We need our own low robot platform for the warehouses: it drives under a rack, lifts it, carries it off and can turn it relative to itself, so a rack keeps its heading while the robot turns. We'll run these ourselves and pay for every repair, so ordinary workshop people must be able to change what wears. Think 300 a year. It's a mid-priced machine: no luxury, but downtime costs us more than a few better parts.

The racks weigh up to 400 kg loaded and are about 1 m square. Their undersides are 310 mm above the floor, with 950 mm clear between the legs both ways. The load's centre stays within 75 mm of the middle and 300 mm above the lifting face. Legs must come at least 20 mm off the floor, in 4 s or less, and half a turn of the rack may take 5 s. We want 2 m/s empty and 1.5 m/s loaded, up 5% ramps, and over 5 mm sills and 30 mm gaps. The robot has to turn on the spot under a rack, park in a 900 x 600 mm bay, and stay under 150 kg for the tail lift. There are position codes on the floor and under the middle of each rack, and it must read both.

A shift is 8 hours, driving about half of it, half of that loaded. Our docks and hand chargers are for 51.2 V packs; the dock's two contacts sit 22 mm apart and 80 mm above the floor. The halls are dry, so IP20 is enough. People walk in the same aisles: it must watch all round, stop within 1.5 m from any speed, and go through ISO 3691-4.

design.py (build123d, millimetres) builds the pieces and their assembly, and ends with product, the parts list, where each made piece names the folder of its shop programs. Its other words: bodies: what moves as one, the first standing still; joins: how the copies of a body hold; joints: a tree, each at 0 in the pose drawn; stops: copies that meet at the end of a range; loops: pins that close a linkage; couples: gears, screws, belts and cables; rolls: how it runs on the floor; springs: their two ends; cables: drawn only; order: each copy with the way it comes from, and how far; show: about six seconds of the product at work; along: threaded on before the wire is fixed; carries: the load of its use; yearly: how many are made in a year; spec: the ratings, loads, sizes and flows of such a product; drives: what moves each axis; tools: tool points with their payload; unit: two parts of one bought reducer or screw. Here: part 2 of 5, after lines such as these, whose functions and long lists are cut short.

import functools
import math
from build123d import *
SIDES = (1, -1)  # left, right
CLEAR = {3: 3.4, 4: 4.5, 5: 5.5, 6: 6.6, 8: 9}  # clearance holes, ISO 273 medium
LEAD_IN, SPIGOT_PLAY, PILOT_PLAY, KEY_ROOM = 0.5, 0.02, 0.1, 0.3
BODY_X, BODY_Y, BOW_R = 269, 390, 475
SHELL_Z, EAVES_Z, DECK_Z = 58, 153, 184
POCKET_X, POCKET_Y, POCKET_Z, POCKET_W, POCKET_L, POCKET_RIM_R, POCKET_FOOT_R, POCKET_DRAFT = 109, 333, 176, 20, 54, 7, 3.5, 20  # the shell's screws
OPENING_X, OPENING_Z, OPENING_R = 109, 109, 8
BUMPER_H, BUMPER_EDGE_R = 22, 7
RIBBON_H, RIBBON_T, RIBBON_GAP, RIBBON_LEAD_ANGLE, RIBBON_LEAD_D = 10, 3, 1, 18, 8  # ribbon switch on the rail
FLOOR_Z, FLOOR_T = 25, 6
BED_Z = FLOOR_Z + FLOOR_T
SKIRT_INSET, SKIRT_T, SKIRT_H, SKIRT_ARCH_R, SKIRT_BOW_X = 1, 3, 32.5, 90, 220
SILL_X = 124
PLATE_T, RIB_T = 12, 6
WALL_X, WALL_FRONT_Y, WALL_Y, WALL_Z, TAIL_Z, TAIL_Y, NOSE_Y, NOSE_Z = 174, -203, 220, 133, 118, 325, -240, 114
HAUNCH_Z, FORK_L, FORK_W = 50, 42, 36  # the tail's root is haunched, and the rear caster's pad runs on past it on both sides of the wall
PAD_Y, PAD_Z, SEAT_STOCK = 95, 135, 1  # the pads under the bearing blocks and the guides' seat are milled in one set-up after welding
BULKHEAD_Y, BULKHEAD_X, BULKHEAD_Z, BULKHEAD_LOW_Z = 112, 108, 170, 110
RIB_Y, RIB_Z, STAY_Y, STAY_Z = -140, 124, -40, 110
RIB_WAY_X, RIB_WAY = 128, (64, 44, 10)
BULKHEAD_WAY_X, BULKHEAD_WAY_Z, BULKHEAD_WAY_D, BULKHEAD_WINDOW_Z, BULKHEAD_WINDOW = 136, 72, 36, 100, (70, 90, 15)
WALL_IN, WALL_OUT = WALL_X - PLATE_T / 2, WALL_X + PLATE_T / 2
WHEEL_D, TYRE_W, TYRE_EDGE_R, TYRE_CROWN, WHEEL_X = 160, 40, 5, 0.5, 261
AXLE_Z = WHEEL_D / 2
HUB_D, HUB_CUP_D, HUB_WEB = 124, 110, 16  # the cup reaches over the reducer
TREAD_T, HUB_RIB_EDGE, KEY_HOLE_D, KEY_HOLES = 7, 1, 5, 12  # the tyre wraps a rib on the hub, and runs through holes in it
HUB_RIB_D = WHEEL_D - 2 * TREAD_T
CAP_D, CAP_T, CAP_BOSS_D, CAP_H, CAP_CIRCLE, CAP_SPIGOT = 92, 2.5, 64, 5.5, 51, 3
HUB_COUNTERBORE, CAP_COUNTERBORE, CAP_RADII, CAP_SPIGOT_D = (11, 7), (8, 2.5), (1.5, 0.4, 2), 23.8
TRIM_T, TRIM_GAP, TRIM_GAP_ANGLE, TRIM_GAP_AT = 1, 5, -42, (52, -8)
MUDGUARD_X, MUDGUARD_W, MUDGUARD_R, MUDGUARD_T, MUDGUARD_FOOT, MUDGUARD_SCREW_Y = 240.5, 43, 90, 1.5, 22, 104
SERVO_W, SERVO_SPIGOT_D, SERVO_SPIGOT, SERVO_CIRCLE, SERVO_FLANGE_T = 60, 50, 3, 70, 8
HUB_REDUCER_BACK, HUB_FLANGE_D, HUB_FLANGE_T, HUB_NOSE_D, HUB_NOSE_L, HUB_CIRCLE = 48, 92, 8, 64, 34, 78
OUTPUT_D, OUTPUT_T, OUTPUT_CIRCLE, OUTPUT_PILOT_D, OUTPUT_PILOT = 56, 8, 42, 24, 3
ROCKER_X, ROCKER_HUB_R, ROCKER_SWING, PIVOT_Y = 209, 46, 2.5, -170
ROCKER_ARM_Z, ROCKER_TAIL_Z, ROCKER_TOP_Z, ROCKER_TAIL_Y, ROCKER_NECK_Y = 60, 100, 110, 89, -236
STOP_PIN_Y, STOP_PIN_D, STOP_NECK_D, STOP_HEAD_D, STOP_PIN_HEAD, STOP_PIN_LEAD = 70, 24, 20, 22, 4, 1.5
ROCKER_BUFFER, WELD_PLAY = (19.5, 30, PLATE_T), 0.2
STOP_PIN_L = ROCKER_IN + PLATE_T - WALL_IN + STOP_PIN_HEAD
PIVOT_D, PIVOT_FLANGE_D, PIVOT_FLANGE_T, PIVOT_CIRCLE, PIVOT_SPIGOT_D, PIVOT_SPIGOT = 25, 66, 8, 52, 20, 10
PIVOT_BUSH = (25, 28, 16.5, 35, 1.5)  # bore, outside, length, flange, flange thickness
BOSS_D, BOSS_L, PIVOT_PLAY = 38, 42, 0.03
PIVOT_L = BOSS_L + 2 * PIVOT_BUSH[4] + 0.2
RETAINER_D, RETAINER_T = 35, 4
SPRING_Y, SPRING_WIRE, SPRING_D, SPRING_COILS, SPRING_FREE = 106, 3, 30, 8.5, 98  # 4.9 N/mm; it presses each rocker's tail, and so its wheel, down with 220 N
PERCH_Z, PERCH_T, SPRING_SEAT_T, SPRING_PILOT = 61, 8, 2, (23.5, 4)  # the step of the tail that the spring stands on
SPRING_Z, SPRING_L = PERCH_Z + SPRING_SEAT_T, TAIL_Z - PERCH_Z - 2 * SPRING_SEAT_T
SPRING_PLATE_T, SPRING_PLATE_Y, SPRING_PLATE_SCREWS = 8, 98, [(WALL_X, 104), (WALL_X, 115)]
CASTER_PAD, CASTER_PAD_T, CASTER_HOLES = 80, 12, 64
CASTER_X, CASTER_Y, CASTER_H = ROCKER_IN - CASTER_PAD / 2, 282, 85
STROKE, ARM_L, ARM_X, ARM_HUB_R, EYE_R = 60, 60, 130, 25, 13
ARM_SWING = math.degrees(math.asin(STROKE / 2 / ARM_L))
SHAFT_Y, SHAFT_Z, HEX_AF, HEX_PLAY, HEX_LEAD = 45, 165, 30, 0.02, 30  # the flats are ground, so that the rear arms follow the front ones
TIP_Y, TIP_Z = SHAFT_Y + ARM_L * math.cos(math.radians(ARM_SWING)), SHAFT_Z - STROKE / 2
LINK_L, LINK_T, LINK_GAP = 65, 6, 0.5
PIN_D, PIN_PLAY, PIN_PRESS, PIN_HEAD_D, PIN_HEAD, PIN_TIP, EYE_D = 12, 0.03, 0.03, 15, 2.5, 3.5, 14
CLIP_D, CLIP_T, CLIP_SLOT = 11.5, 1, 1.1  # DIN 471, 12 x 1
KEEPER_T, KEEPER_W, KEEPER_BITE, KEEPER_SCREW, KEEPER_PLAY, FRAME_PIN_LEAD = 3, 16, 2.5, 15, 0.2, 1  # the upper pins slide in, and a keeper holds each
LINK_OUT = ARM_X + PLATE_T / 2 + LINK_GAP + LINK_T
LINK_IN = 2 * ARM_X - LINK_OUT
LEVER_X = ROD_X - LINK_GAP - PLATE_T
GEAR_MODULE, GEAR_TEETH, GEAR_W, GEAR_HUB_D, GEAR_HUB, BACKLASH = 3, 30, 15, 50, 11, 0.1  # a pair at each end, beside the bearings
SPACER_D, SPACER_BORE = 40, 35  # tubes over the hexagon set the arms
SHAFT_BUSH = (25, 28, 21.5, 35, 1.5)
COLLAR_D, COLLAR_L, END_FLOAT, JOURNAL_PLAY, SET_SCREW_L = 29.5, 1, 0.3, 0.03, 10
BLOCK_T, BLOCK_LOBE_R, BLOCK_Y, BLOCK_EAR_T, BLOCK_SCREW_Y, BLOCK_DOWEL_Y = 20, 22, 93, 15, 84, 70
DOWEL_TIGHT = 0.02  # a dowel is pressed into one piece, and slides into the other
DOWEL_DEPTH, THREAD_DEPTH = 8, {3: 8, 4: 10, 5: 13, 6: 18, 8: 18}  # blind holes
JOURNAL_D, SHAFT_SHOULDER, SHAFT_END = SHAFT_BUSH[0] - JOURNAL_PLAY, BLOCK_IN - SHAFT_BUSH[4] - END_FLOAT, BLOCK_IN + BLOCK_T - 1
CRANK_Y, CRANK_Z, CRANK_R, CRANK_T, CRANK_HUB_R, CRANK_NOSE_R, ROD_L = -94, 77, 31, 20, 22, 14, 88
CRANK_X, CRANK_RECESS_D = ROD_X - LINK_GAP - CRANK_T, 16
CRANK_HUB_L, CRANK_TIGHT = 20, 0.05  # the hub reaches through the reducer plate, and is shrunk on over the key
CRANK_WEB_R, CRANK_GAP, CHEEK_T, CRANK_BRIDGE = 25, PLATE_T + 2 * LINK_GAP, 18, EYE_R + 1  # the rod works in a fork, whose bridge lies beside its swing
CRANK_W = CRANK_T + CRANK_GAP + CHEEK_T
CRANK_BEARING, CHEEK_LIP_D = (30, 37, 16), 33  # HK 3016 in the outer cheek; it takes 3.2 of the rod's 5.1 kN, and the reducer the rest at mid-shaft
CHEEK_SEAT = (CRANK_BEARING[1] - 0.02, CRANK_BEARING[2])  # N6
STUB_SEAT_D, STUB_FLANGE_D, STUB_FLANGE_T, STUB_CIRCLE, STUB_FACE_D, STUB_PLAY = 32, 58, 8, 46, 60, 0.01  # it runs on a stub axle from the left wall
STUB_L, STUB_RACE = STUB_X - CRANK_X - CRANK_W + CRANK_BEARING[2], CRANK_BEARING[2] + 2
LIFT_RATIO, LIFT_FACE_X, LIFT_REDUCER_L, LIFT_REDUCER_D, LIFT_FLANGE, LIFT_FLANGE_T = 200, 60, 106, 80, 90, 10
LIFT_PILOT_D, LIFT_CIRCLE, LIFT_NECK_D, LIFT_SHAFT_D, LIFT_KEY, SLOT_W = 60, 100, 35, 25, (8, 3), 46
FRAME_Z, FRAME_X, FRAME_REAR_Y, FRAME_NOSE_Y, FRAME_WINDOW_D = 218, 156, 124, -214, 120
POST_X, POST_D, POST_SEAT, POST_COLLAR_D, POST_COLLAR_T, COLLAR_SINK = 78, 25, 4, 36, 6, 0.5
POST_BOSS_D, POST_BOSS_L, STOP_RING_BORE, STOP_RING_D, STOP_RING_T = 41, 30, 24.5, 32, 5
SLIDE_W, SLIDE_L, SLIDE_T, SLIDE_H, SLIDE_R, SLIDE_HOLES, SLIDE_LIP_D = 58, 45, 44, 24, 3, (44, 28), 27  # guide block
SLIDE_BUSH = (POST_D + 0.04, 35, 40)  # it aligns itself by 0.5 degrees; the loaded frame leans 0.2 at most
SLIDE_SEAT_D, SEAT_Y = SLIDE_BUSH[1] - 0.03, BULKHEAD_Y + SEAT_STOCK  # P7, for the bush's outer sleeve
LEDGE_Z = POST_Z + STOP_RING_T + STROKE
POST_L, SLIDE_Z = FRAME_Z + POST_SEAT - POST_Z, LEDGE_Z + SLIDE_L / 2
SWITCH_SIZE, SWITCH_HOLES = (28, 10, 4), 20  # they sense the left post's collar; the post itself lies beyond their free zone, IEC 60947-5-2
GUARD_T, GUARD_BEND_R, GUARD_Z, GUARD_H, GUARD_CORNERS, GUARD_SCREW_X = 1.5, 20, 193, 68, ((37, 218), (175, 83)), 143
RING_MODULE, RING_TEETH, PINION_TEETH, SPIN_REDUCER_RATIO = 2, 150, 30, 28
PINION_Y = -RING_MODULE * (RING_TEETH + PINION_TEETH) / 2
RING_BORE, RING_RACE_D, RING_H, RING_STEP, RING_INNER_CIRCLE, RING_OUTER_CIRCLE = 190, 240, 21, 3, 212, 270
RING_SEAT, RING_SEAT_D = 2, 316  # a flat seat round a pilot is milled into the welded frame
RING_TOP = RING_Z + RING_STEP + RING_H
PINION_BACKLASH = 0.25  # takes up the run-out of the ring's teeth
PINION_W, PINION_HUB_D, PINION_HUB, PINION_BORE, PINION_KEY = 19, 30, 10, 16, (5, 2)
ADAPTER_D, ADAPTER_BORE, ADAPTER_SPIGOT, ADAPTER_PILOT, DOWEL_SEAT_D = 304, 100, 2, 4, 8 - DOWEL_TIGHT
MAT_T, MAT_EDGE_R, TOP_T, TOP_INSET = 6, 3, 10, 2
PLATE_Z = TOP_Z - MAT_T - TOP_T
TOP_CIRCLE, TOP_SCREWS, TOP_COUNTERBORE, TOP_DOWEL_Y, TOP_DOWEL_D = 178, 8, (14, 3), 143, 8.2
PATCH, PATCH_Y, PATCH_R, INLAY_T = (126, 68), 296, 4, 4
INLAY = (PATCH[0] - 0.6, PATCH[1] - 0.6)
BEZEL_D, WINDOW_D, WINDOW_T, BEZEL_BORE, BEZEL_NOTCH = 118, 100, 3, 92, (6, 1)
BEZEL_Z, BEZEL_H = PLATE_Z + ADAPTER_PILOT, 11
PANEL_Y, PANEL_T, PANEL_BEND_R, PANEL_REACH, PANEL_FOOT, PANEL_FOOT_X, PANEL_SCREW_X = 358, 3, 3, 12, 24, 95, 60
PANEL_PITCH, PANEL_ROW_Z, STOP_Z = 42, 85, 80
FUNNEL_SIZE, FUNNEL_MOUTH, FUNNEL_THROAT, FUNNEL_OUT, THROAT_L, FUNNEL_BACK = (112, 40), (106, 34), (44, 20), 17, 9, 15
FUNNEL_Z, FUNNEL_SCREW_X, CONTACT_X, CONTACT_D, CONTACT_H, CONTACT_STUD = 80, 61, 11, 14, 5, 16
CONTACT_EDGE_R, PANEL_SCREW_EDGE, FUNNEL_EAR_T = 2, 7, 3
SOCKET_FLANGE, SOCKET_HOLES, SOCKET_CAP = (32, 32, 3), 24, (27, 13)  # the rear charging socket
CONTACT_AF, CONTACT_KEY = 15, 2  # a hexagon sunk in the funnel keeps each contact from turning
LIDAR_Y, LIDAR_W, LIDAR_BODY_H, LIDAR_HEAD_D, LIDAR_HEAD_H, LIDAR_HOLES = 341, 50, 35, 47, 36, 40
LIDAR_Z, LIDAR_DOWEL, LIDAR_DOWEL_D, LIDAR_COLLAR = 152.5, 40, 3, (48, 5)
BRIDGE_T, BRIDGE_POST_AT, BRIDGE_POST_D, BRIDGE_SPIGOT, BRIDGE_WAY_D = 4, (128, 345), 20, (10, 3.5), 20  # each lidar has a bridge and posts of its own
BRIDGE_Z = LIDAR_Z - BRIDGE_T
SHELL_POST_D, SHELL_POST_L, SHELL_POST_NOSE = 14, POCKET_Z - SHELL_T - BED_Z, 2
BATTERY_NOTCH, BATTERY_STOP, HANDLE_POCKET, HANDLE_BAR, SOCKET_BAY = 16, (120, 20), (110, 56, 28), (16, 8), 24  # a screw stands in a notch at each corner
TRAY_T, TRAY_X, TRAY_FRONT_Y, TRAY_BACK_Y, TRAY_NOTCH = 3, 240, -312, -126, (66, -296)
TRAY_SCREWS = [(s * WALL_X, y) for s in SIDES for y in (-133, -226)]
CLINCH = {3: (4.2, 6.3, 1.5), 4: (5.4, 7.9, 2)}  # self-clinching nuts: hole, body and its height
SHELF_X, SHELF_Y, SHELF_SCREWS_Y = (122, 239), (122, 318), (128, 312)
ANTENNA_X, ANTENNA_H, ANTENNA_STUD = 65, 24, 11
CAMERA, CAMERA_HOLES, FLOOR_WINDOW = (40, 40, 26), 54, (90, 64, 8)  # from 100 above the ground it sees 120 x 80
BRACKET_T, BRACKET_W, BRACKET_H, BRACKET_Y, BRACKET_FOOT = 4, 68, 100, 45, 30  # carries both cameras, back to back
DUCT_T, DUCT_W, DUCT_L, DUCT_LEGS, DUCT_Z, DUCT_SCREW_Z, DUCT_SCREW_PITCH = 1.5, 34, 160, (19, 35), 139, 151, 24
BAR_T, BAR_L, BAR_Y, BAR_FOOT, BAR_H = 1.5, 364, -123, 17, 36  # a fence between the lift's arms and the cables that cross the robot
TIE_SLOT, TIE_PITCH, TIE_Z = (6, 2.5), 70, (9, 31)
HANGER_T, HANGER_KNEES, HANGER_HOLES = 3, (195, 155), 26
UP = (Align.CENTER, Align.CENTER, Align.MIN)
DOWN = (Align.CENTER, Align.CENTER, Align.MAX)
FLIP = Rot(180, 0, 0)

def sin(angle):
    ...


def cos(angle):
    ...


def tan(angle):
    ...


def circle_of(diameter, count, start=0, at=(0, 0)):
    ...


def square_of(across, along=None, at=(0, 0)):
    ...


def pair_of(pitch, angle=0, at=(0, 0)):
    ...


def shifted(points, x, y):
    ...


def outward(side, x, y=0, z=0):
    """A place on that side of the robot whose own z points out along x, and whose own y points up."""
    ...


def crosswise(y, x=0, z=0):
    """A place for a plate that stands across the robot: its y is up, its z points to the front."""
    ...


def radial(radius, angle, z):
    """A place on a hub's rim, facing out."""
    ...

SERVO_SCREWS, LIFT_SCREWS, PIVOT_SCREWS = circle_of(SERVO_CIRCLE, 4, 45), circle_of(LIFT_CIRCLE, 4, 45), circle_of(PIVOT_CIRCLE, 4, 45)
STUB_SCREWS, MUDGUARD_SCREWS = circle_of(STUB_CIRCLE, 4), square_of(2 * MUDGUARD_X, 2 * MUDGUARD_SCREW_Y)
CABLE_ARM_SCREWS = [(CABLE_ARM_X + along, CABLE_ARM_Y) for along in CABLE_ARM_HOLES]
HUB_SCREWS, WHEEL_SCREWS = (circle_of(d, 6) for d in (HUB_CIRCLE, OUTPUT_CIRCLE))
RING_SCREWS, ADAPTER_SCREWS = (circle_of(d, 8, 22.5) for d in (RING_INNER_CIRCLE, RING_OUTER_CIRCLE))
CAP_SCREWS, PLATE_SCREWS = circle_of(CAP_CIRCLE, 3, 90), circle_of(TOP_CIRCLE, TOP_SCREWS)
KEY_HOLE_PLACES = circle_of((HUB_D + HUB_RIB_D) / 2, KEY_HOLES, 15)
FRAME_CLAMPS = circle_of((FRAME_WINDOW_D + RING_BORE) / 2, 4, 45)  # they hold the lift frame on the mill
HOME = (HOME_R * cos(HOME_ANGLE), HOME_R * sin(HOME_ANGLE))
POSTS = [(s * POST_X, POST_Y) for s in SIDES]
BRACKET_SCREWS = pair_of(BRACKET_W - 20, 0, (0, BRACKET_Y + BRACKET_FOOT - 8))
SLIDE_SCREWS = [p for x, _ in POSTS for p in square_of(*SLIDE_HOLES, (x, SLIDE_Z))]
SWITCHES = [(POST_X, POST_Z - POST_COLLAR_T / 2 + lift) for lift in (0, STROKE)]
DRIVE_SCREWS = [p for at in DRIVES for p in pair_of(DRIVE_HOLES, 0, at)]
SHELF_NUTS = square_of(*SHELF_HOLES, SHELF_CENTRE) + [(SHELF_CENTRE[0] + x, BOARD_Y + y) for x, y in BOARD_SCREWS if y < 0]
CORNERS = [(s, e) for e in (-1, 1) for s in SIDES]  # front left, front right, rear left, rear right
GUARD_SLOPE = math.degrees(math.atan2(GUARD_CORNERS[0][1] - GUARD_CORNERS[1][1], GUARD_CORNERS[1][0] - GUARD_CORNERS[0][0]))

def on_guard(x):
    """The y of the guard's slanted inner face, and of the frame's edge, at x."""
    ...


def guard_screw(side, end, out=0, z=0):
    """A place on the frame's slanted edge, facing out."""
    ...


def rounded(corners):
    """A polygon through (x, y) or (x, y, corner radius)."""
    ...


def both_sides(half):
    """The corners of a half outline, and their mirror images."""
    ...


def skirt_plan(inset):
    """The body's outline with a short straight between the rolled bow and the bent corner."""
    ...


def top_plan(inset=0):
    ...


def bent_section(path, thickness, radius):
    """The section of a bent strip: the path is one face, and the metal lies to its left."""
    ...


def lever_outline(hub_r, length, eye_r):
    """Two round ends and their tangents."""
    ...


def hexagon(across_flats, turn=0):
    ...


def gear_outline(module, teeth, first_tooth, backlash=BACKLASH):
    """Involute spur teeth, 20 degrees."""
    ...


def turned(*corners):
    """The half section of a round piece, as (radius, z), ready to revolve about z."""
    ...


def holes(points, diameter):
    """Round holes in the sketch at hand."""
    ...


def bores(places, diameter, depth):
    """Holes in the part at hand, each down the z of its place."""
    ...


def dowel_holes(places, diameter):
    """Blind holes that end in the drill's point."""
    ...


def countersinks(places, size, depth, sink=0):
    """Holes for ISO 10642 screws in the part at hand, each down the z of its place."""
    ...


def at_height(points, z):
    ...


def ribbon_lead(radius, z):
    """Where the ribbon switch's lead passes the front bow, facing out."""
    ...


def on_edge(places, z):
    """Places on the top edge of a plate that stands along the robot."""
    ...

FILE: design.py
def make_bulkhead():
    """Carries the lift's guides, and parts the lift from the battery."""
    with BuildPart() as bulkhead:
        with BuildSketch():
            add(rounded(both_sides([(WALL_IN, BED_Z), (WALL_IN, BULKHEAD_LOW_Z), (BULKHEAD_X, BULKHEAD_LOW_Z, 6), (BULKHEAD_X, BULKHEAD_Z, 6)])))
            holes(SLIDE_SCREWS, CLEAR[6])
            holes([p for at in SWITCHES for p in pair_of(SWITCH_HOLES, 0, at)], 3)
            holes([(s * BULKHEAD_WAY_X, BULKHEAD_WAY_Z) for s in SIDES], BULKHEAD_WAY_D)
            with Locations((0, BULKHEAD_WINDOW_Z)):
                RectangleRounded(*BULKHEAD_WINDOW, mode=Mode.SUBTRACT)
        extrude(amount=PLATE_T)
        with Locations((0, LEDGE_Z, PLATE_T)):
            Box(2 * WALL_IN, BULKHEAD_Z, SEAT_STOCK, align=(Align.CENTER, Align.MIN, Align.MAX), mode=Mode.SUBTRACT)  # the guides' seat and ledge
    return bulkhead.part


def make_cross_rib():
    with BuildPart() as rib:
        with BuildSketch():
            add(rounded(both_sides([(WALL_IN, BED_Z), (WALL_IN, RIB_Z)])))
            with Locations([(s * RIB_WAY_X, CRANK_Z) for s in SIDES]):
                RectangleRounded(*RIB_WAY, mode=Mode.SUBTRACT)
        extrude(amount=RIB_T)
    return rib.part


def reducer_plate_outline(seat):
    left, right = CRANK_Y - SLOT_W / 2, CRANK_Y + SLOT_W / 2
    with BuildSketch() as plate:
        add(rounded([
            (RIB_Y, BED_Z), (STAY_Y - RIB_T, BED_Z), (STAY_Y - RIB_T, RIB_Z), (right, RIB_Z, 3), (right, CRANK_Z), (left, CRANK_Z),
            (left, RIB_Z, 3), (RIB_Y, RIB_Z),
        ]))
        holes([(CRANK_Y, CRANK_Z)], seat)
        holes(shifted(LIFT_SCREWS, CRANK_Y, CRANK_Z), CLEAR[6])
    return plate.sketch


def make_reducer_plate():
    """The lift's reducer drops into its slot with the crank already on; the motor follows through the right wall."""
    with BuildPart() as plate:
        extrude(reducer_plate_outline(LIFT_PILOT_D), PLATE_T)
    return plate.part


def make_stay():
    with BuildPart() as stay:
        extrude(rounded([(LIFT_FACE_X, BED_Z), (WALL_IN, BED_Z), (WALL_IN, STAY_Z), (LIFT_FACE_X, STAY_Z)]), RIB_T)
    return stay.part


def make_battery_stop():
    """The battery stands between two of these."""
    with BuildPart() as stop:
        extrude(rounded(both_sides([(BATTERY_STOP[0] / 2, 0), (BATTERY_STOP[0] / 2, BATTERY_STOP[1], 6)])), RIB_T)
    return stop.part


def make_caster_pad():
    with BuildPart() as pad:
        with BuildSketch():
            RectangleRounded(CASTER_PAD, CASTER_PAD, 4)
            holes(square_of(CASTER_HOLES), 8)
        extrude(amount=CASTER_PAD_T)
    return pad.part


def make_rear_caster_pad():
    """Its fork is welded along both faces of the side wall, as the tension flange of the tail."""
    half, slot = CASTER_PAD / 2, (PLATE_T + WELD_PLAY) / 2
    with BuildPart() as pad:
        with BuildSketch():
            add(rounded(both_sides([(half, half, 4), (half, -half, 10), (FORK_W / 2, -half - FORK_L, 4), (slot, -half - FORK_L, 1), (slot, -half)])))
            holes(square_of(CASTER_HOLES), 8)
        extrude(amount=CASTER_PAD_T)
    return pad.part


def make_skirt():
    with BuildPart() as skirt:
        with BuildSketch():
            add(skirt_plan(SKIRT_INSET))
            add(skirt_plan(SKIRT_INSET + SKIRT_T), mode=Mode.SUBTRACT)
            split(bisect_by=Plane.XZ)
        extrude(amount=SKIRT_H)
        bores([outward(s, BODY_X, 0, AXLE_Z - FLOOR_Z) for s in SIDES], 2 * SKIRT_ARCH_R, 10)
        bores([ribbon_lead(BOW_R, SHELL_Z - BUMPER_H / 2 - FLOOR_Z)], RIBBON_LEAD_D, 10)
    return skirt.part


def make_sill():
    """The floor of a panel's recess."""
    with BuildPart() as sill:
        with BuildSketch():
            add(skirt_plan(SKIRT_INSET + SKIRT_T))
            with Locations((0, -PANEL_Y - 0.5)):
                Rectangle(2 * SILL_X, 50, align=(Align.CENTER, Align.MAX), mode=Mode.INTERSECT)
        extrude(amount=SKIRT_T)
    return sill.part


# ---------------------------------------------------------------- rockers and wheels


def make_rocker_plate():
    """Drive unit at one end and front caster at the other"""
    tip, end = -CASTER_Y - CASTER_PAD / 2, SPRING_Y + SPRING_D / 2
    with BuildPart() as plate:
        with BuildSketch() as side:
            add(rounded([
                (0, ROCKER_ARM_Z), (0, PERCH_Z - PERCH_T), (end, PERCH_Z - PERCH_T, 4), (end, PERCH_Z, 1), (ROCKER_TAIL_Y, PERCH_Z, 1.5),
                (ROCKER_TAIL_Y, ROCKER_TAIL_Z, 15), (0, ROCKER_TOP_Z), (ROCKER_NECK_Y, ROCKER_TOP_Z, 60), (tip, CASTER_H + 16, 6),
                (tip, CASTER_H), (ROCKER_NECK_Y, CASTER_H, 15), (ROCKER_NECK_Y + 16, ROCKER_ARM_Z, 6),
            ]))
            with Locations((0, AXLE_Z)):
                Circle(ROCKER_HUB_R)
            fillet([v for v in side.vertices() if abs(math.hypot(v.X, v.Y - AXLE_Z) - ROCKER_HUB_R) < 0.01 and abs(v.Y - AXLE_Z) > 1], 15)
            with Locations((PIVOT_Y, AXLE_Z)):
                Circle(BOSS_D / 2 + 7)
            holes([(0, AXLE_Z)], HUB_NOSE_D)
            holes([(PIVOT_Y, AXLE_Z)], BOSS_D + WELD_PLAY)
            holes([(STOP_PIN_Y, AXLE_Z)], STOP_PIN_D + WELD_PLAY)
            holes(shifted(HUB_SCREWS, 0, AXLE_Z), CLEAR[6])
        extrude(amount=PLATE_T)
        bores(on_edge([SPRING_Y], PERCH_Z), 5, PERCH_T)
    return plate.part


def make_pivot_boss():
    inner, outer = PIVOT_BUSH[1] / 2, BOSS_D / 2
    with BuildPart() as boss:
        with BuildSketch():
            Circle(outer)
            Circle(inner, mode=Mode.SUBTRACT)
        extrude(amount=BOSS_L)
        chamfer(boss.edges().filter_by(GeomType.CIRCLE), LEAD_IN)
    return boss.part


def make_stop_pin():
    """Welded into the rocker's tail, flush with its outer face, which is z = 0; a buffer sits on its neck"""
    r, neck, lip, head, c = STOP_PIN_D / 2, STOP_NECK_D / 2, STOP_HEAD_D / 2, STOP_PIN_L - STOP_PIN_HEAD, STOP_PIN_LEAD
    with BuildPart() as pin:
        revolve(turned(
            (0, 0), (r, 0), (r, head - PLATE_T), (neck, head - PLATE_T), (neck, head), (lip, head), (lip, STOP_PIN_L - c), (lip - c, STOP_PIN_L),
            (0, STOP_PIN_L),
        ), Axis.Z)
    return pin.part


def make_pivot_pin():
    """A flanged stub axle; the flange's back is z = 0"""
    spigot, journal, end, c = (PIVOT_SPIGOT_D - SPIGOT_PLAY) / 2, (PIVOT_D - PIVOT_PLAY) / 2, PIVOT_FLANGE_T + PIVOT_L, LEAD_IN
    with BuildPart() as pin:
        revolve(turned(
            (0, -PIVOT_SPIGOT), (spigot - c, -PIVOT_SPIGOT), (spigot, c - PIVOT_SPIGOT), (spigot, 0), (PIVOT_FLANGE_D / 2, 0),
            (PIVOT_FLANGE_D / 2, PIVOT_FLANGE_T - c),
            (PIVOT_FLANGE_D / 2 - c, PIVOT_FLANGE_T), (journal, PIVOT_FLANGE_T), (journal, end - c), (journal - c, end), (0, end),
        ), Axis.Z)
        bores([(0, 0, end)], 8, THREAD_DEPTH[8])
        bores(at_height(PIVOT_SCREWS, PIVOT_FLANGE_T), CLEAR[6], PIVOT_FLANGE_T)
    return pin.part


def make_retainer():
    with BuildPart() as retainer:
        with BuildSketch():
            Circle(RETAINER_D / 2)
            holes([(0, 0)], CLEAR[8])
        extrude(amount=RETAINER_T)
    return retainer.part


def make_rocker_spring():
    with BuildPart() as spring:
        with BuildSketch():
            Circle(SPRING_D / 2)
            holes([(0, 0)], SPRING_D - 2 * SPRING_WIRE)
        extrude(amount=SPRING_L)
    return spring.part


SPRING_SEAT_H = SPRING_SEAT_T + SPRING_PILOT[1]


def make_spring_seat():
    """Centres one end of a rocker's spring"""
    r, pilot, c = SPRING_D / 2, SPRING_PILOT[0] / 2, 2 * LEAD_IN
    with BuildPart() as seat:
        revolve(turned(
            (0, 0), (r, 0), (r, SPRING_SEAT_T), (pilot, SPRING_SEAT_T), (pilot, SPRING_SEAT_H - c), (pilot - c, SPRING_SEAT_H), (0, SPRING_SEAT_H),
        ), Axis.Z)
        countersinks([(0, 0, SPRING_SEAT_H)], 5, SPRING_SEAT_H)
    return seat.part


def make_spring_plate():
    """Reaches out from the top of a side wall, and holds the spring down; on the right it is turned over"""
    r = SPRING_D / 2
    with BuildPart() as plate:
        with BuildSketch():
            add(rounded([
                (WALL_IN, SPRING_PLATE_Y, 2), (WALL_OUT + 6, SPRING_PLATE_Y, 4), (ROCKER_X - r, SPRING_Y - r, 4), (ROCKER_X + r, SPRING_Y - r, r - 1),
                (ROCKER_X + r, SPRING_Y + r, r - 1), (WALL_IN, SPRING_Y + r, 2),
            ]))
            holes(SPRING_PLATE_SCREWS, CLEAR[5])
            holes([(ROCKER_X, SPRING_Y)], 5)
        extrude(amount=SPRING_PLATE_T)
    return plate.part


MUDGUARD_LEG = [(MUDGUARD_R, AXLE_Z), (MUDGUARD_R, BED_Z), (MUDGUARD_R + MUDGUARD_FOOT, BED_Z)]


def mudguard_section():
    """An arch round the tyre, on two feet; seen from the side."""
    leg = bent_section(MUDGUARD_LEG, MUDGUARD_T, MUDGUARD_T)
    with BuildSketch() as section:
        with Locations((0, AXLE_Z)):
            Circle(MUDGUARD_R + MUDGUARD_T)
            Circle(MUDGUARD_R, mode=Mode.SUBTRACT)
        split(bisect_by=Plane.XZ.offset(-AXLE_Z), keep=Keep.BOTTOM)
        add(leg)
        mirror(leg, about=Plane.YZ)
    return section.sketch


def make_mudguard():
    """Lines the wheel arch, and keeps what the tyre throws off the electrics."""
    with BuildPart() as mudguard:
        extrude(Plane.YZ * mudguard_section(), MUDGUARD_W / 2, both=True)
        bores(at_height(pair_of(2 * MUDGUARD_SCREW_Y, 90), BED_Z + MUDGUARD_T), CLEAR[5], MUDGUARD_T)
    return mudguard.part


HUB_RIM = [
    (HUB_D / 2, 0), (HUB_D / 2, -TREAD_T), (HUB_RIB_D / 2 - HUB_RIB_EDGE, -TREAD_T), (HUB_RIB_D / 2, -TREAD_T - HUB_RIB_EDGE),
    (HUB_RIB_D / 2, TREAD_T + HUB_RIB_EDGE - TYRE_W), (HUB_RIB_D / 2 - HUB_RIB_EDGE, TREAD_T - TYRE_W), (HUB_D / 2, TREAD_T - TYRE_W), (HUB_D / 2, -TYRE_W),
]


def make_wheel_hub():
    """A cup; its outer face is z = 0."""
    with BuildPart() as hub:
        revolve(turned(
            (OUTPUT_PILOT_D / 2, 0), *HUB_RIM, (HUB_CUP_D / 2, -TYRE_W), (HUB_CUP_D / 2, -HUB_WEB, 0.8),
            (OUTPUT_PILOT_D / 2 + LEAD_IN, -HUB_WEB), (OUTPUT_PILOT_D / 2, LEAD_IN - HUB_WEB),
        ), Axis.Z)
        with Locations(*WHEEL_SCREWS):
            CounterBoreHole(CLEAR[6] / 2, HUB_COUNTERBORE[0] / 2, HUB_COUNTERBORE[1], HUB_WEB)
        bores(CAP_SCREWS, 4, THREAD_DEPTH[4])
        bores(KEY_HOLE_PLACES, KEY_HOLE_D, TYRE_W)
    return hub.part


def make_tyre():
    outer = WHEEL_D / 2
    with BuildPart() as tyre:
        with BuildSketch(Plane.XZ) as section:
            with BuildLine():
                ThreePointArc((outer - TYRE_CROWN, -TYRE_W), (outer, -TYRE_W / 2), (outer - TYRE_CROWN, 0))
                Polyline((outer - TYRE_CROWN, 0), *HUB_RIM, (outer - TYRE_CROWN, -TYRE_W))
            make_face()
            fillet(section.vertices().group_by(Axis.X)[-1], TYRE_EDGE_R)
        revolve(axis=Axis.Z)
        with Locations(*at_height(KEY_HOLE_PLACES, -TYRE_W / 2)):
            Cylinder(KEY_HOLE_D / 2, TYRE_W - TREAD_T)
    return tyre.part


def make_wheel_cap():
    spigot, (rim, root, edge) = CAP_SPIGOT_D / 2, CAP_RADII
    with BuildPart() as cap:
        revolve(turned(
            (0, -CAP_SPIGOT), (spigot, -CAP_SPIGOT), (spigot, 0), (CAP_D / 2, 0), (CAP_D / 2, CAP_T, rim), (CAP_BOSS_D / 2, CAP_T, root),
            (CAP_BOSS_D / 2, CAP_H, edge), (0, CAP_H),
        ), Axis.Z)
        with Locations(*at_height(CAP_SCREWS, CAP_H)):
            CounterBoreHole(CLEAR[4] / 2, CAP_COUNTERBORE[0] / 2, CAP_COUNTERBORE[1], CAP_H)
    return cap.part


def make_wheel_trim():
    """One half of the ring round the cap."""
    with BuildPart() as trim:
        with BuildSketch() as ring:
            Circle(HUB_D / 2)
            holes([(0, 0)], CAP_D + 0.6)
            with Locations(TRIM_GAP_AT, (-TRIM_GAP_AT[0], -TRIM_GAP_AT[1])):
                Rectangle(40, TRIM_GAP, rotation=TRIM_GAP_ANGLE, mode=Mode.SUBTRACT)
        extrude(ring.faces().sort_by(Axis.Y)[-1], TRIM_T)
    return trim.part


# ---------------------------------------------------------------- lift


def crank_outline():
    """A lever with a full back, which bridges the fork."""
    web, nose, reach = CRANK_WEB_R, CRANK_NOSE_R, CRANK_R + CRANK_NOSE_R
    lean = math.degrees(math.acos((web - nose) / CRANK_R))
    hub, eye = (web * cos(lean), web * sin(lean)), (CRANK_R + nose * cos(lean), nose * sin(lean))
    with BuildSketch() as sketch:
        with BuildLine():
            ThreePointArc(hub, (-web, 0), (0, -web))
            Line((0, -web), (reach - web, -web))
            RadiusArc((reach - web, -web), (reach, 0), -web)
            RadiusArc((reach, 0), eye, -nose)
            Line(eye, hub)
        make_face()
    return sketch.sketch


def make_crank():
    """Runs on the reducer's shaft at one end and on a bearing at the other. The back of its web is z = 0."""
    bore = LIFT_SHAFT_D - CRANK_TIGHT
    with BuildPart() as crank:
        extrude(crank_outline(), CRANK_W)
        Cylinder(CRANK_HUB_R, CRANK_HUB_L, align=DOWN)
        with Locations((0, -CRANK_BRIDGE, CRANK_T)):
            Box(4 * CRANK_R, 2 * CRANK_WEB_R, CRANK_GAP, align=(Align.CENTER, Align.MIN, Align.MIN), mode=Mode.SUBTRACT)
        for diameter, depth in ((bore, CRANK_W + CRANK_HUB_L), (CHEEK_LIP_D, CHEEK_T), CHEEK_SEAT):
            bores([(0, 0, CRANK_W)], diameter, depth)
        ends = crank.faces().sort_by(Axis.Z)
        chamfer([face.inner_wires()[0].edge() for face in (ends[0], ends[-1])], LEAD_IN)
        with BuildSketch(Plane.XY.offset(-CRANK_HUB_L)):
            Rectangle(LIFT_SHAFT_D / 2 + LIFT_KEY[1] + KEY_ROOM, LIFT_KEY[0], align=(Align.MIN, Align.CENTER))  # keyway, DIN 6885
        extrude(amount=CRANK_HUB_L + CRANK_T, mode=Mode.SUBTRACT)
        with Locations(Pos(CRANK_R, 0) * FLIP):
            CounterBoreHole(PIN_D / 2, CRANK_RECESS_D / 2, PIN_HEAD, CRANK_W)
    return crank.part


def make_crank_stub():
    """A flanged stub axle, hardened and ground as the needles' race; the flange's back is z = 0."""
    journal, spigot, flange, c = (CRANK_BEARING[0] - STUB_PLAY) / 2, (STUB_SEAT_D - SPIGOT_PLAY) / 2, STUB_FLANGE_D / 2, LEAD_IN
    seat = STUB_RACE - STUB_L  # the shoulder keeps the bearing's cup from creeping out
    with BuildPart() as stub:
        revolve(turned(
            (0, -STUB_L), (journal - 2 * c, -STUB_L), (journal, 2 * c - STUB_L), (journal, seat), (spigot, seat + spigot - journal), (spigot, 0),
            (flange, 0), (flange, STUB_FLANGE_T - c), (flange - c, STUB_FLANGE_T), (0, STUB_FLANGE_T),
        ), Axis.Z)
        bores(at_height(STUB_SCREWS, STUB_FLANGE_T), CLEAR[6], STUB_FLANGE_T)
    return stub.part

def make_rod():
    with BuildPart() as rod:
        with BuildSketch():
            with Locations((ROD_L / 2, 0)):
                SlotCenterToCenter(ROD_L, 2 * EYE_R)
            holes([(0, 0), (ROD_L, 0)], EYE_D)
        extrude(amount=PLATE_T)
    return rod.part


def make_lift_shaft():
    """Hexagon bar with a journal at each end, and a cone that leads the arms and gears on; its middle is z = 0."""
    journal, collar, cone = JOURNAL_D / 2, COLLAR_D / 2, SHAFT_SHOULDER - COLLAR_L
    with BuildPart() as shaft:
        extrude(hexagon(HEX_AF - HEX_PLAY), SHAFT_END)
        revolve(turned(
            (0, 0), (HEX_AF, 0), (HEX_AF, cone - (HEX_AF - collar) / tan(HEX_LEAD)), (collar, cone), (collar, SHAFT_SHOULDER), (journal, SHAFT_SHOULDER),
            (journal, SHAFT_END - LEAD_IN), (journal - LEAD_IN, SHAFT_END), (0, SHAFT_END),
        ), Axis.Z, mode=Mode.INTERSECT)
        mirror(about=Plane.XY)
    return shaft.part


SPACER_X = ARM_X - PLATE_T / 2
REAR_SPACER_L, FRONT_SPACER_L, LEVER_SPACER_L = 2 * SPACER_X, SPACER_X + LEVER_X, SPACER_X - LEVER_X - PLATE_T


def shaft_spacer(length):
    with BuildPart() as tube:
        with BuildSketch():
            Circle(SPACER_D / 2)
            holes([(0, 0)], SPACER_BORE)
        extrude(amount=length)
    return tube.part


def make_rear_spacer():
    return shaft_spacer(REAR_SPACER_L)


def make_front_spacer():
    return shaft_spacer(FRONT_SPACER_L)


def make_lever_spacer():
    return shaft_spacer(LEVER_SPACER_L)


def make_lift_arm():
    with BuildPart() as arm:
        with BuildSketch():
            add(lever_outline(ARM_HUB_R, ARM_L, EYE_R))
            add(hexagon(HEX_AF, ARM_SWING), mode=Mode.SUBTRACT)
            holes([(ARM_L, 0)], EYE_D)
        extrude(amount=PLATE_T)
    return arm.part


def make_timing_gear():
    """Its teeth stand a quarter of a pitch off the hexagon, so that two alike mesh."""
    with BuildPart() as gear:
        extrude(gear_outline(GEAR_MODULE, GEAR_TEETH, 90 / GEAR_TEETH), GEAR_W)
        with Locations((0, 0, GEAR_W)):
            Cylinder(GEAR_HUB_D / 2, GEAR_HUB, align=UP)
        extrude(hexagon(HEX_AF), GEAR_W + GEAR_HUB, mode=Mode.SUBTRACT)
        bores([radial(GEAR_HUB_D / 2, 90, GEAR_W + GEAR_HUB / 2)], 5, GEAR_HUB_D / 2)
    return gear.part


BLOCK_FACE_SCREWS = [Pos(x, y, BLOCK_T) for x, y in pair_of(DUCT_SCREW_PITCH, 0, (0, DUCT_SCREW_Z - SHAFT_Z))]  # for a cable duct


def bearing_block_outline():
    foot, top = PAD_Z - SHAFT_Z, SHAFT_Y + BLOCK_LOBE_R
    return rounded(both_sides([(BLOCK_Y, foot), (BLOCK_Y, foot + BLOCK_EAR_T, 1), (top, foot + BLOCK_EAR_T, 3.5), (top, BLOCK_LOBE_R, BLOCK_LOBE_R - 1)]))


def make_bearing_block():
    """Both seats are bored in one set-up, which sets the gears' centres; the inner face is z = 0."""
    foot = PAD_Z - SHAFT_Z
    with BuildPart() as block:
        extrude(bearing_block_outline(), BLOCK_T)
        bores(at_height(pair_of(2 * SHAFT_Y), BLOCK_T), SHAFT_BUSH[1], BLOCK_T)
        chamfer([e for e in block.faces().sort_by(Axis.Z)[0].edges().filter_by(GeomType.CIRCLE) if e.is_closed], LEAD_IN)
        below = lambda x: Pos(x, foot, BLOCK_T / 2) * Rot(90, 0, 0)
        bores([below(s * BLOCK_SCREW_Y) for s in SIDES], CLEAR[6], BLOCK_EAR_T)
        dowel_holes([below(s * BLOCK_DOWEL_Y) for s in SIDES], 6)
        bores(BLOCK_FACE_SCREWS, 4, THREAD_DEPTH[4])
    return block.part


KEEPER_HOLES = [(0, KEEPER_SCREW), (0, LINK_L - KEEPER_SCREW)]  # a link fits either way up


def make_link():
    with BuildPart() as link:
        with BuildSketch():
            with Locations((0, LINK_L / 2)):
                SlotCenterToCenter(LINK_L, 2 * EYE_R, rotation=90)
            holes([(0, 0), (0, LINK_L)], PIN_D)
            holes(KEEPER_HOLES, 5)
        extrude(amount=LINK_T)
        chamfer([e for e in link.edges().filter_by(GeomType.CIRCLE) if abs(e.radius - PIN_D / 2) < 0.01], LEAD_IN)
    return link.part


def make_keeper():
    """Its straight edge lies in the slot of a frame pin; the screw is its origin."""
    edge = KEEPER_SCREW - PIN_D / 2 + KEEPER_BITE - KEEPER_PLAY
    with BuildPart() as keeper:
        with BuildSketch():
            add(rounded(both_sides([(KEEPER_W / 2, -KEEPER_W / 2, KEEPER_W / 2 - 1), (KEEPER_W / 2, edge, 1)])))
            holes([(0, 0)], CLEAR[5])
        extrude(amount=KEEPER_T)
    return keeper.part


LINK_GRIP, ROD_GRIP = LINK_OUT - LINK_IN + 0.2, LINK_OUT - LEVER_X + 0.2
CRANK_SEAT = CRANK_T - PIN_HEAD
CRANK_GRIP = CRANK_W - PIN_HEAD + 0.2


def headed_pin(grip, seat=0):
    """The underside of its head is z = 0; over the seat's length it is pressed into a link or the crank."""
    r, tight, end = (PIN_D - PIN_PLAY) / 2, (PIN_D + PIN_PRESS) / 2, -grip - PIN_TIP
    neck = [(tight, 0), (tight, -seat), (r, -seat)] if seat else [(r, 0)]
    with BuildPart() as pin:
        revolve(turned(
            (0, PIN_HEAD), (PIN_HEAD_D / 2, PIN_HEAD), (PIN_HEAD_D / 2, 0), *neck, (r, -grip), (CLIP_D / 2, -grip), (CLIP_D / 2, -grip - CLIP_SLOT),
            (r, -grip - CLIP_SLOT),
            (r, end + LEAD_IN), (r - LEAD_IN, end), (0, end),
        ), Axis.Z)
    return pin.part


FRAME_PIN_ENDS = (-LINK_GRIP - FRAME_PIN_LEAD, KEEPER_T + KEEPER_PLAY + PIN_TIP)


def make_frame_pin():
    """The outer link's face is z = 0, and the keeper's slot is toward -y."""
    r, (tip, end), c = (PIN_D - PIN_PLAY) / 2, FRAME_PIN_ENDS, FRAME_PIN_LEAD
    with BuildPart() as pin:
        revolve(turned((0, tip), (r - c, tip), (r, tip + c), (r, end - LEAD_IN), (r - LEAD_IN, end), (0, end)), Axis.Z)
        with Locations((0, KEEPER_BITE - PIN_D / 2, 0)):
            Box(PIN_D, PIN_D, KEEPER_T + KEEPER_PLAY, align=(Align.CENTER, Align.MAX, Align.MIN), mode=Mode.SUBTRACT)
    return pin.part


def make_link_pin():
    return headed_pin(LINK_GRIP, LINK_T)


def make_rod_pin():
    return headed_pin(ROD_GRIP)


def make_crank_pin():
    return headed_pin(CRANK_GRIP, CRANK_SEAT)


def lift_frame_outline():
    x = (GUARD_CORNERS[1][0] * tan(GUARD_SLOPE) + GUARD_CORNERS[1][1] - FRAME_REAR_Y) / tan(GUARD_SLOPE)
    nose = (GUARD_CORNERS[1][0] * tan(GUARD_SLOPE) + GUARD_CORNERS[1][1] + FRAME_NOSE_Y) / tan(GUARD_SLOPE)
    with BuildSketch() as plan:
        add(rounded(both_sides([(nose, FRAME_NOSE_Y, 25), (FRAME_X, -on_guard(FRAME_X), 10), (FRAME_X, on_guard(FRAME_X), 4), (x, FRAME_REAR_Y, 4)])))
        holes([(0, PINION_Y)], SERVO_SPIGOT_D)
        holes([(0, 0)], FRAME_WINDOW_D)  # the upper camera looks through it
        holes(FRAME_CLAMPS, CLEAR[8])
    return plan.sketch


HANGER_SEATS = [crosswise(FRAME_NOSE_Y, x, PLATE_T / 2) for x, _ in pair_of(HANGER_HOLES)]


def make_lift_frame():
    seat, pilot = PLATE_T - RING_SEAT, (RING_BORE - PILOT_PLAY) / 2
    with BuildPart() as frame:
        extrude(lift_frame_outline(), PLATE_T)
        revolve(turned(
            (pilot, seat), (RING_SEAT_D / 2, seat), (RING_SEAT_D / 2, PLATE_T), (pilot - LEAD_IN, PLATE_T), (pilot, PLATE_T - LEAD_IN),
        ), Axis.Z, mode=Mode.SUBTRACT)
        bores(at_height([*RING_SCREWS, HOME], seat), 8, seat)
        countersinks(at_height(shifted(SERVO_SCREWS, 0, PINION_Y), PLATE_T), 5, PLATE_T, RING_SEAT)
        countersinks(at_height(POSTS, seat), 6, seat)
        bores([Pos(x, y) * FLIP for x, y in POSTS], POST_D, POST_SEAT)
        bores([guard_screw(s, e, 0, PLATE_T / 2) for s, e in CORNERS], 4, THREAD_DEPTH[4])
        bores(HANGER_SEATS, 3, THREAD_DEPTH[3])
    return frame.part


def make_frame_lug():
    drop = FRAME_Z - TIP_Z - LINK_L
    with BuildPart() as lug:
        with BuildSketch():
            with BuildLine():
                ThreePointArc((-EYE_R, 0), (0, -EYE_R), (EYE_R, 0))
                Polyline((EYE_R, 0), (EYE_R, drop), (-EYE_R, drop), (-EYE_R, 0))
            make_face()
            holes([(0, 0)], EYE_D)
        extrude(amount=PLATE_T)
    return lug.part


def make_post_boss():
    """Holds a guide post square to the frame against braking and the spin's torque."""
    with BuildPart() as boss:
        with BuildSketch():
            Circle(POST_BOSS_D / 2)
            Circle(POST_D / 2, mode=Mode.SUBTRACT)
        extrude(amount=POST_BOSS_L)
        chamfer(boss.edges().filter_by(GeomType.CIRCLE), LEAD_IN)
    return boss.part


def make_guide_post():
    with BuildPart() as post:
        Cylinder(POST_D / 2 - 0.005, POST_L, align=UP)  # h6
        chamfer(post.edges().filter_by(GeomType.CIRCLE), LEAD_IN)
        bores([Pos(0, 0, POST_L), FLIP], 6, THREAD_DEPTH[6])
    return post.part


def guide_block_outline():
    """Seen from above; its back lies on y = 0."""
    return rounded(both_sides([(SLIDE_W / 2, 0, 0.5), (SLIDE_W / 2, -SLIDE_T, SLIDE_R)]))


SLIDE_BACK_HOLES = [Pos(x, 0, z) * Rot(-90, 0, 0) for x, z in square_of(*SLIDE_HOLES, (0, SLIDE_L / 2))]


def make_guide_block():
    """Stands on the bulkhead's ledge, and holds a post's bush on a lip."""
    with BuildPart() as block:
        extrude(guide_block_outline(), SLIDE_L)
        with Locations((0, -SLIDE_H, SLIDE_L)):
            CounterBoreHole(SLIDE_LIP_D / 2, SLIDE_SEAT_D / 2, SLIDE_BUSH[2], SLIDE_L)
        chamfer(block.faces().sort_by(Axis.Z)[-1].inner_wires()[0].edges(), LEAD_IN)
        bores(SLIDE_BACK_HOLES, 6, THREAD_DEPTH[6])
    return block.part


def make_post_collar():
    """Meets rubber at each end of the stroke, and is what the limit switches sense."""
    with BuildPart() as collar:
        Cylinder(POST_COLLAR_D / 2, POST_COLLAR_T, align=UP)
        countersinks([FLIP], 6, POST_COLLAR_T, COLLAR_SINK)
    return collar.part


GUARD_PATH = [(-GUARD_CORNERS[1][0], -1), *((-x, -y) for x, y in GUARD_CORNERS[::-1]), *((x, -y) for x, y in GUARD_CORNERS), (GUARD_CORNERS[1][0], -1)][::-1]


def make_guard():
    """One half of the band that hides the gears when the plate is up."""
    with BuildPart() as guard:
        extrude(bent_section(GUARD_PATH, GUARD_T, GUARD_BEND_R), GUARD_H)
        bores([guard_screw(s, -1, GUARD_T, FRAME_Z + PLATE_T / 2 - GUARD_Z) for s in SIDES], CLEAR[4], GUARD_T)
    return guard.part


# ---------------------------------------------------------------- spin and top plate


def make_pinion():
    with BuildPart() as pinion:
        extrude(gear_outline(RING_MODULE, PINION_TEETH, 90, PINION_BACKLASH), PINION_W)
        Cylinder(PINION_HUB_D / 2, PINION_HUB, align=DOWN)
        with BuildSketch(Plane.XY.offset(-PINION_HUB)):
            Circle(PINION_BORE / 2)
            Rectangle(PINION_BORE / 2 + PINION_KEY[1] + KEY_ROOM, PINION_KEY[0], align=(Align.MIN, Align.CENTER))  # keyway, DIN 6885
        extrude(amount=PINION_HUB + PINION_W, mode=Mode.SUBTRACT)
    return pinion.part


ADAPTER_T = PLATE_Z - RING_TOP


def make_adapter():
    """Between the slewing ring and the top plate, with a pilot for each"""
    spigot, pilot, top = (RING_RACE_D - PILOT_PLAY) / 2, (BEZEL_D - PILOT_PLAY) / 2, ADAPTER_T + ADAPTER_PILOT
    with BuildPart() as adapter:
        revolve(turned(
            (ADAPTER_BORE / 2, -ADAPTER_SPIGOT), (spigot - LEAD_IN, -ADAPTER_SPIGOT), (spigot, LEAD_IN - ADAPTER_SPIGOT), (spigot, 0),
            (ADAPTER_D / 2, 0), (ADAPTER_D / 2, ADAPTER_T),
            (pilot, ADAPTER_T), (pilot, top - LEAD_IN), (pilot - LEAD_IN, top), (ADAPTER_BORE / 2, top),
        ), Axis.Z)
        countersinks(at_height(ADAPTER_SCREWS, ADAPTER_T), 8, ADAPTER_T)
        bores(at_height(PLATE_SCREWS, ADAPTER_T), 8, ADAPTER_T + ADAPTER_SPIGOT)
        bores([(0, TOP_DOWEL_Y, ADAPTER_T)], DOWEL_SEAT_D, ADAPTER_T)
    return adapter.part


def make_top_plate():
    with BuildPart() as plate:
        with BuildSketch():
            add(top_plan(TOP_INSET))
            holes([(0, 0)], BEZEL_D)
            holes([(0, TOP_DOWEL_Y)], TOP_DOWEL_D)
        extrude(amount=TOP_T)
        with Locations(*at_height(PLATE_SCREWS, TOP_T)):
            CounterBoreHole(CLEAR[8] / 2, TOP_COUNTERBORE[0] / 2, TOP_COUNTERBORE[1], TOP_T)
    return plate.part


MAT_HOLES = [((0, 0), BEZEL_D + 2), ((0, TOP_DOWEL_Y), 11), *((at, TOP_COUNTERBORE[0] + 1) for at in PLATE_SCREWS)]


def make_mat():
    with BuildPart() as mat:
        extrude(top_plan(), MAT_T)
        fillet(mat.faces().sort_by(Axis.Z)[-1].edges(), MAT_EDGE_R)
        with BuildSketch():
            with Locations(*pair_of(2 * PATCH_Y, 90)):
                RectangleRounded(*PATCH, PATCH_R)
        extrude(amount=MAT_T, mode=Mode.SUBTRACT)
        for at, diameter in MAT_HOLES:
            bores([(*at, MAT_T)], diameter, MAT_T)
    return mat.part


def make_mat_inlay():
    """Thinner than the mat, so that it lies in a recess."""
    with BuildPart() as inlay:
        with BuildSketch():
            RectangleRounded(*INLAY, PATCH_R)
        extrude(amount=INLAY_T)
    return inlay.part


def make_bezel():
    outer = (BEZEL_D - PILOT_PLAY) / 2
    with BuildPart() as bezel:
        revolve(turned(
            (BEZEL_BORE / 2, 0), (outer - LEAD_IN, 0), (outer, LEAD_IN), (outer, BEZEL_H), (WINDOW_D / 2, BEZEL_H),
            (WINDOW_D / 2, BEZEL_H - WINDOW_T), (BEZEL_BORE / 2, BEZEL_H - WINDOW_T),
        ), Axis.Z)
        with Locations((0, 0, BEZEL_H)):
            Box(BEZEL_D, *BEZEL_NOTCH, align=DOWN, mode=Mode.SUBTRACT)
    return bezel.part


def make_window():
    with BuildPart() as window:
        Cylinder(WINDOW_D / 2 - 0.2, WINDOW_T, align=UP)
    return window.part


# ---------------------------------------------------------------- panels, trays and holders

PANEL_SIDE_Z = (SHELL_Z + 1, OPENING_Z - PANEL_BEND_R - 1)  # the side flanges' lower and upper edge
PANEL_HEAD_X = OPENING_X - PANEL_BEND_R - 1
PANEL_ITEMS = [(k * PANEL_PITCH, PANEL_ROW_Z if k > -2 else STOP_Z) for k in range(-2, 3)]  # stop, brake release, network port, reset, power
FRONT_HOLES = list(zip(PANEL_ITEMS, (22.3, 22.3, 22.3, 19.2, 19.2)))
REAR_HOLES = [(PANEL_ITEMS[0], 22.3), ((2 * PANEL_PITCH, STOP_Z), 22.3)]
SOCKET_SCREWS = square_of(SOCKET_HOLES, at=REAR_HOLES[1][0])


def panel_body():
    """A shallow tray on a foot; its face is z = 0, and its y is the height above the floor."""
    t, r = PANEL_T, PANEL_BEND_R
    with BuildPart() as panel:
        extrude(
            Plane.XZ.offset(-PANEL_SIDE_Z[0]) * bent_section([(OPENING_X, PANEL_REACH), (OPENING_X, 0), (-OPENING_X, 0), (-OPENING_X, PANEL_REACH)], t, r),
            PANEL_SIDE_Z[0] - PANEL_SIDE_Z[1],
        )
        extrude(Plane.YZ * bent_section([(OPENING_Z, PANEL_REACH), (OPENING_Z, 0), (BED_Z + t + r + 4, 0)], t, r), PANEL_HEAD_X, both=True)
        extrude(Plane.YZ * bent_section([(SHELL_Z, 0), (BED_Z, 0), (BED_Z, -PANEL_FOOT)], t, r), PANEL_FOOT_X, both=True)
        bores([Pos(s * PANEL_SCREW_X, BED_Z + t, PANEL_SCREW_EDGE - PANEL_FOOT) * Rot(-90, 0, 0) for s in SIDES], 5, t)
    return panel.part


def make_front_panel():
    with BuildPart() as panel:
        add(panel_body())
        for at, diameter in FRONT_HOLES:
            bores([at], diameter, PANEL_T)
    return panel.part


def funnel_opening():
    with BuildSketch() as opening:
        with Locations((0, FUNNEL_Z)):
            RectangleRounded(FUNNEL_SIZE[0] + 0.8, FUNNEL_SIZE[1] + 0.8, 3)
    return opening.sketch


def make_rear_panel():
    with BuildPart() as panel:
        add(panel_body())
        for at, diameter in REAR_HOLES:
            bores([at], diameter, PANEL_T)
        bores(pair_of(2 * FUNNEL_SCREW_X, 0, (0, FUNNEL_Z)), 4, PANEL_T)
        bores(SOCKET_SCREWS, 3, PANEL_T)
        extrude(funnel_opening(), -PANEL_T, mode=Mode.SUBTRACT)
    return panel.part


def make_dock_funnel():
    """Leads the charger's plug into a straight throat, in which the contacts are sunk; it is put through the rear panel, whose face is z = 0."""
    with BuildPart() as funnel:
        with BuildSketch(Plane.XY.offset(-PANEL_T - FUNNEL_EAR_T)):
            RectangleRounded(*FUNNEL_SIZE, 3)
        extrude(amount=PANEL_T + FUNNEL_EAR_T + FUNNEL_OUT)
        with BuildSketch(Plane.XY.offset(-PANEL_T)):
            SlotCenterToCenter(2 * FUNNEL_SCREW_X, 11)
            holes(pair_of(2 * FUNNEL_SCREW_X), CLEAR[4])
        extrude(amount=-FUNNEL_EAR_T)
        with BuildSketch():
            RectangleRounded(FUNNEL_THROAT[0] + 2 * FUNNEL_EAR_T, FUNNEL_THROAT[1] + 2 * FUNNEL_EAR_T, 2 + FUNNEL_EAR_T)
        extrude(amount=-FUNNEL_BACK)
        with BuildSketch(Plane.XY.offset(FUNNEL_OUT)):
            RectangleRounded(*FUNNEL_MOUTH, 2)
        with BuildSketch():
            RectangleRounded(*FUNNEL_THROAT, 2)
        loft(mode=Mode.SUBTRACT)
        with BuildSketch():
            RectangleRounded(*FUNNEL_THROAT, 2)
        extrude(amount=-THROAT_L, mode=Mode.SUBTRACT)
        with BuildSketch(Plane.XY.offset(-THROAT_L)):
            with Locations(*pair_of(2 * CONTACT_X)):
                add(hexagon(CONTACT_AF + KEY_ROOM, 30))
        extrude(amount=-CONTACT_KEY, mode=Mode.SUBTRACT)
        bores(pair_of(2 * CONTACT_X), CLEAR[6], FUNNEL_BACK)
    return funnel.part


def make_dock_contact():
    with BuildPart() as contact:
        revolve(turned(
            (0, CONTACT_H), (CONTACT_D / 2, CONTACT_H, CONTACT_EDGE_R), (CONTACT_D / 2, 0), (3, 0), (3, 0.6 - CONTACT_STUD), (2.4, -CONTACT_STUD),
            (0, -CONTACT_STUD),
        ), Axis.Z)
        extrude(hexagon(CONTACT_AF), -CONTACT_KEY)
    return contact.part


def make_lidar_bridge():
    """Its origin lies under the lidar; a hole and a slot set it on its posts, and the shell's posts pass through it untouched"""
    post_x, post_y, back, wide = BRIDGE_POST_AT[0], LIDAR_Y - BRIDGE_POST_AT[1], LIDAR_Y - POCKET_Y, LIDAR_W / 2
    edge, seat = BRIDGE_POST_D / 2, BRIDGE_SPIGOT[0] + PILOT_PLAY
    with BuildPart() as bridge:
        with BuildSketch():
            add(rounded(both_sides([(wide + 5, -wide, 6), (post_x + edge, post_y - edge, 6), (post_x + edge, wide - 3, 6), (wide + 5, wide, 6)])))
            holes([(post_x, post_y)], seat)
            with Locations((-post_x, post_y)):
                SlotOverall(seat + 1.5, seat, mode=Mode.SUBTRACT)
            holes(pair_of(2 * POCKET_X, 0, (0, back)), SHELL_POST_D + 3)
            holes(square_of(LIDAR_HOLES), CLEAR[4])
            holes(pair_of(LIDAR_DOWEL), LIDAR_DOWEL_D - DOWEL_TIGHT)
            holes(pair_of(2 * ANTENNA_X, 0, (0, back)), CLEAR[5])
            holes([(0, 0)], BRIDGE_WAY_D)  # cable way
        extrude(amount=BRIDGE_T)
    return bridge.part


def make_bridge_post():
    r, spigot, shoulder, c = BRIDGE_POST_D / 2, BRIDGE_SPIGOT[0] / 2, BRIDGE_Z - BED_Z, LEAD_IN
    top = shoulder + BRIDGE_SPIGOT[1]
    with BuildPart() as post:
        revolve(turned((0, 0), (r - c, 0), (r, c), (r, shoulder), (spigot, shoulder), (spigot, top - c), (spigot - c, top), (0, top)), Axis.Z)
        bores([Pos(0, 0, top), FLIP], 6, THREAD_DEPTH[6])
    return post.part


def make_shell_post():
    with BuildPart() as post:
        Cylinder(SHELL_POST_D / 2, SHELL_POST_L, align=UP)
        chamfer(post.faces().sort_by(Axis.Z)[0].edges(), LEAD_IN)
        chamfer(post.faces().sort_by(Axis.Z)[-1].edges(), SHELL_POST_NOSE)  # clears the shell's slope
        bores([Pos(0, 0, SHELL_POST_L), FLIP], 5, THREAD_DEPTH[5])
    return post.part


def make_drive_tray():
    with BuildPart() as tray:
        with BuildSketch():
            add(rounded(both_sides([
                (TRAY_X - 22, TRAY_FRONT_Y, 6), (TRAY_X, TRAY_FRONT_Y + 36, 6), (TRAY_X, TRAY_BACK_Y, 4), (TRAY_NOTCH[0], TRAY_BACK_Y, 4), (*TRAY_NOTCH, 12),
            ])))
            holes(TRAY_SCREWS + CABLE_ARM_SCREWS, CLEAR[4])
            holes(DRIVE_SCREWS, CLINCH[4][0])
        extrude(amount=TRAY_T)
    return tray.part


def make_shelf():
    """Carries the controller on the left and, turned over, the power board on the right"""
    (x0, x1), (y0, y1) = SHELF_X, SHELF_Y
    with BuildPart() as shelf:
        with BuildSketch():
            add(rounded([(x0, y0, 4), (x1, y0, 4), (x1, y1 - 22, 6), (x1 - 22, y1, 6), (x0, y1, 4)]))
            holes([(WALL_X, y) for y in SHELF_SCREWS_Y], CLEAR[4])
            holes(SHELF_NUTS, CLINCH[3][0])
        extrude(amount=TRAY_T)
    return shelf.part


BRACKET_PATH = [(-BRACKET_W / 2, BRACKET_H), (BRACKET_Y, BRACKET_H), (BRACKET_Y, 0), (BRACKET_Y + BRACKET_FOOT, 0)]
CAMERA_SCREWS = circle_of(CAMERA_HOLES, 4)


def make_camera_bracket():
    with BuildPart() as bracket:
        extrude(Plane.YZ * bent_section(BRACKET_PATH, BRACKET_T, BRACKET_T), BRACKET_W / 2, both=True)
        bores(at_height(BRACKET_SCREWS, BRACKET_T), CLEAR[4], BRACKET_T)
        bores(at_height(CAMERA_SCREWS, BRACKET_H + BRACKET_T), 4, BRACKET_T)
    return bracket.part


BAR_PATH = [(-BAR_FOOT, 0), (0, 0), (0, BAR_H)]
BAR_SCREWS = [(x, y - BAR_Y) for x, y in TRAY_SCREWS if y > BAR_Y - BAR_FOOT]
TIE_SLOTS = [(k * TIE_PITCH, z) for k in range(-2, 3) for z in TIE_Z]


def make_cable_bar():
    """Bridges the drive tray; the cables that cross the robot are tied to it."""
    with BuildPart() as bar:
        extrude(Plane.YZ * bent_section(BAR_PATH, BAR_T, BAR_T), BAR_L / 2, both=True)
        bores(at_height(BAR_SCREWS, BAR_T), CLEAR[4], BAR_T)
        with BuildSketch(Plane.XZ):
            with Locations(*TIE_SLOTS):
                SlotOverall(*TIE_SLOT)
        extrude(amount=BAR_T, mode=Mode.SUBTRACT)
    return bar.part


DUCT_PATH = [(0, DUCT_LEGS[0]), (0, 0), (DUCT_W, 0), (DUCT_W, DUCT_LEGS[1])]
DUCT_HOLES = [(0, CLEAR[4]), (DUCT_W, CLEAR[8])]  # each leg's place and its holes; the screws are put through the outer leg
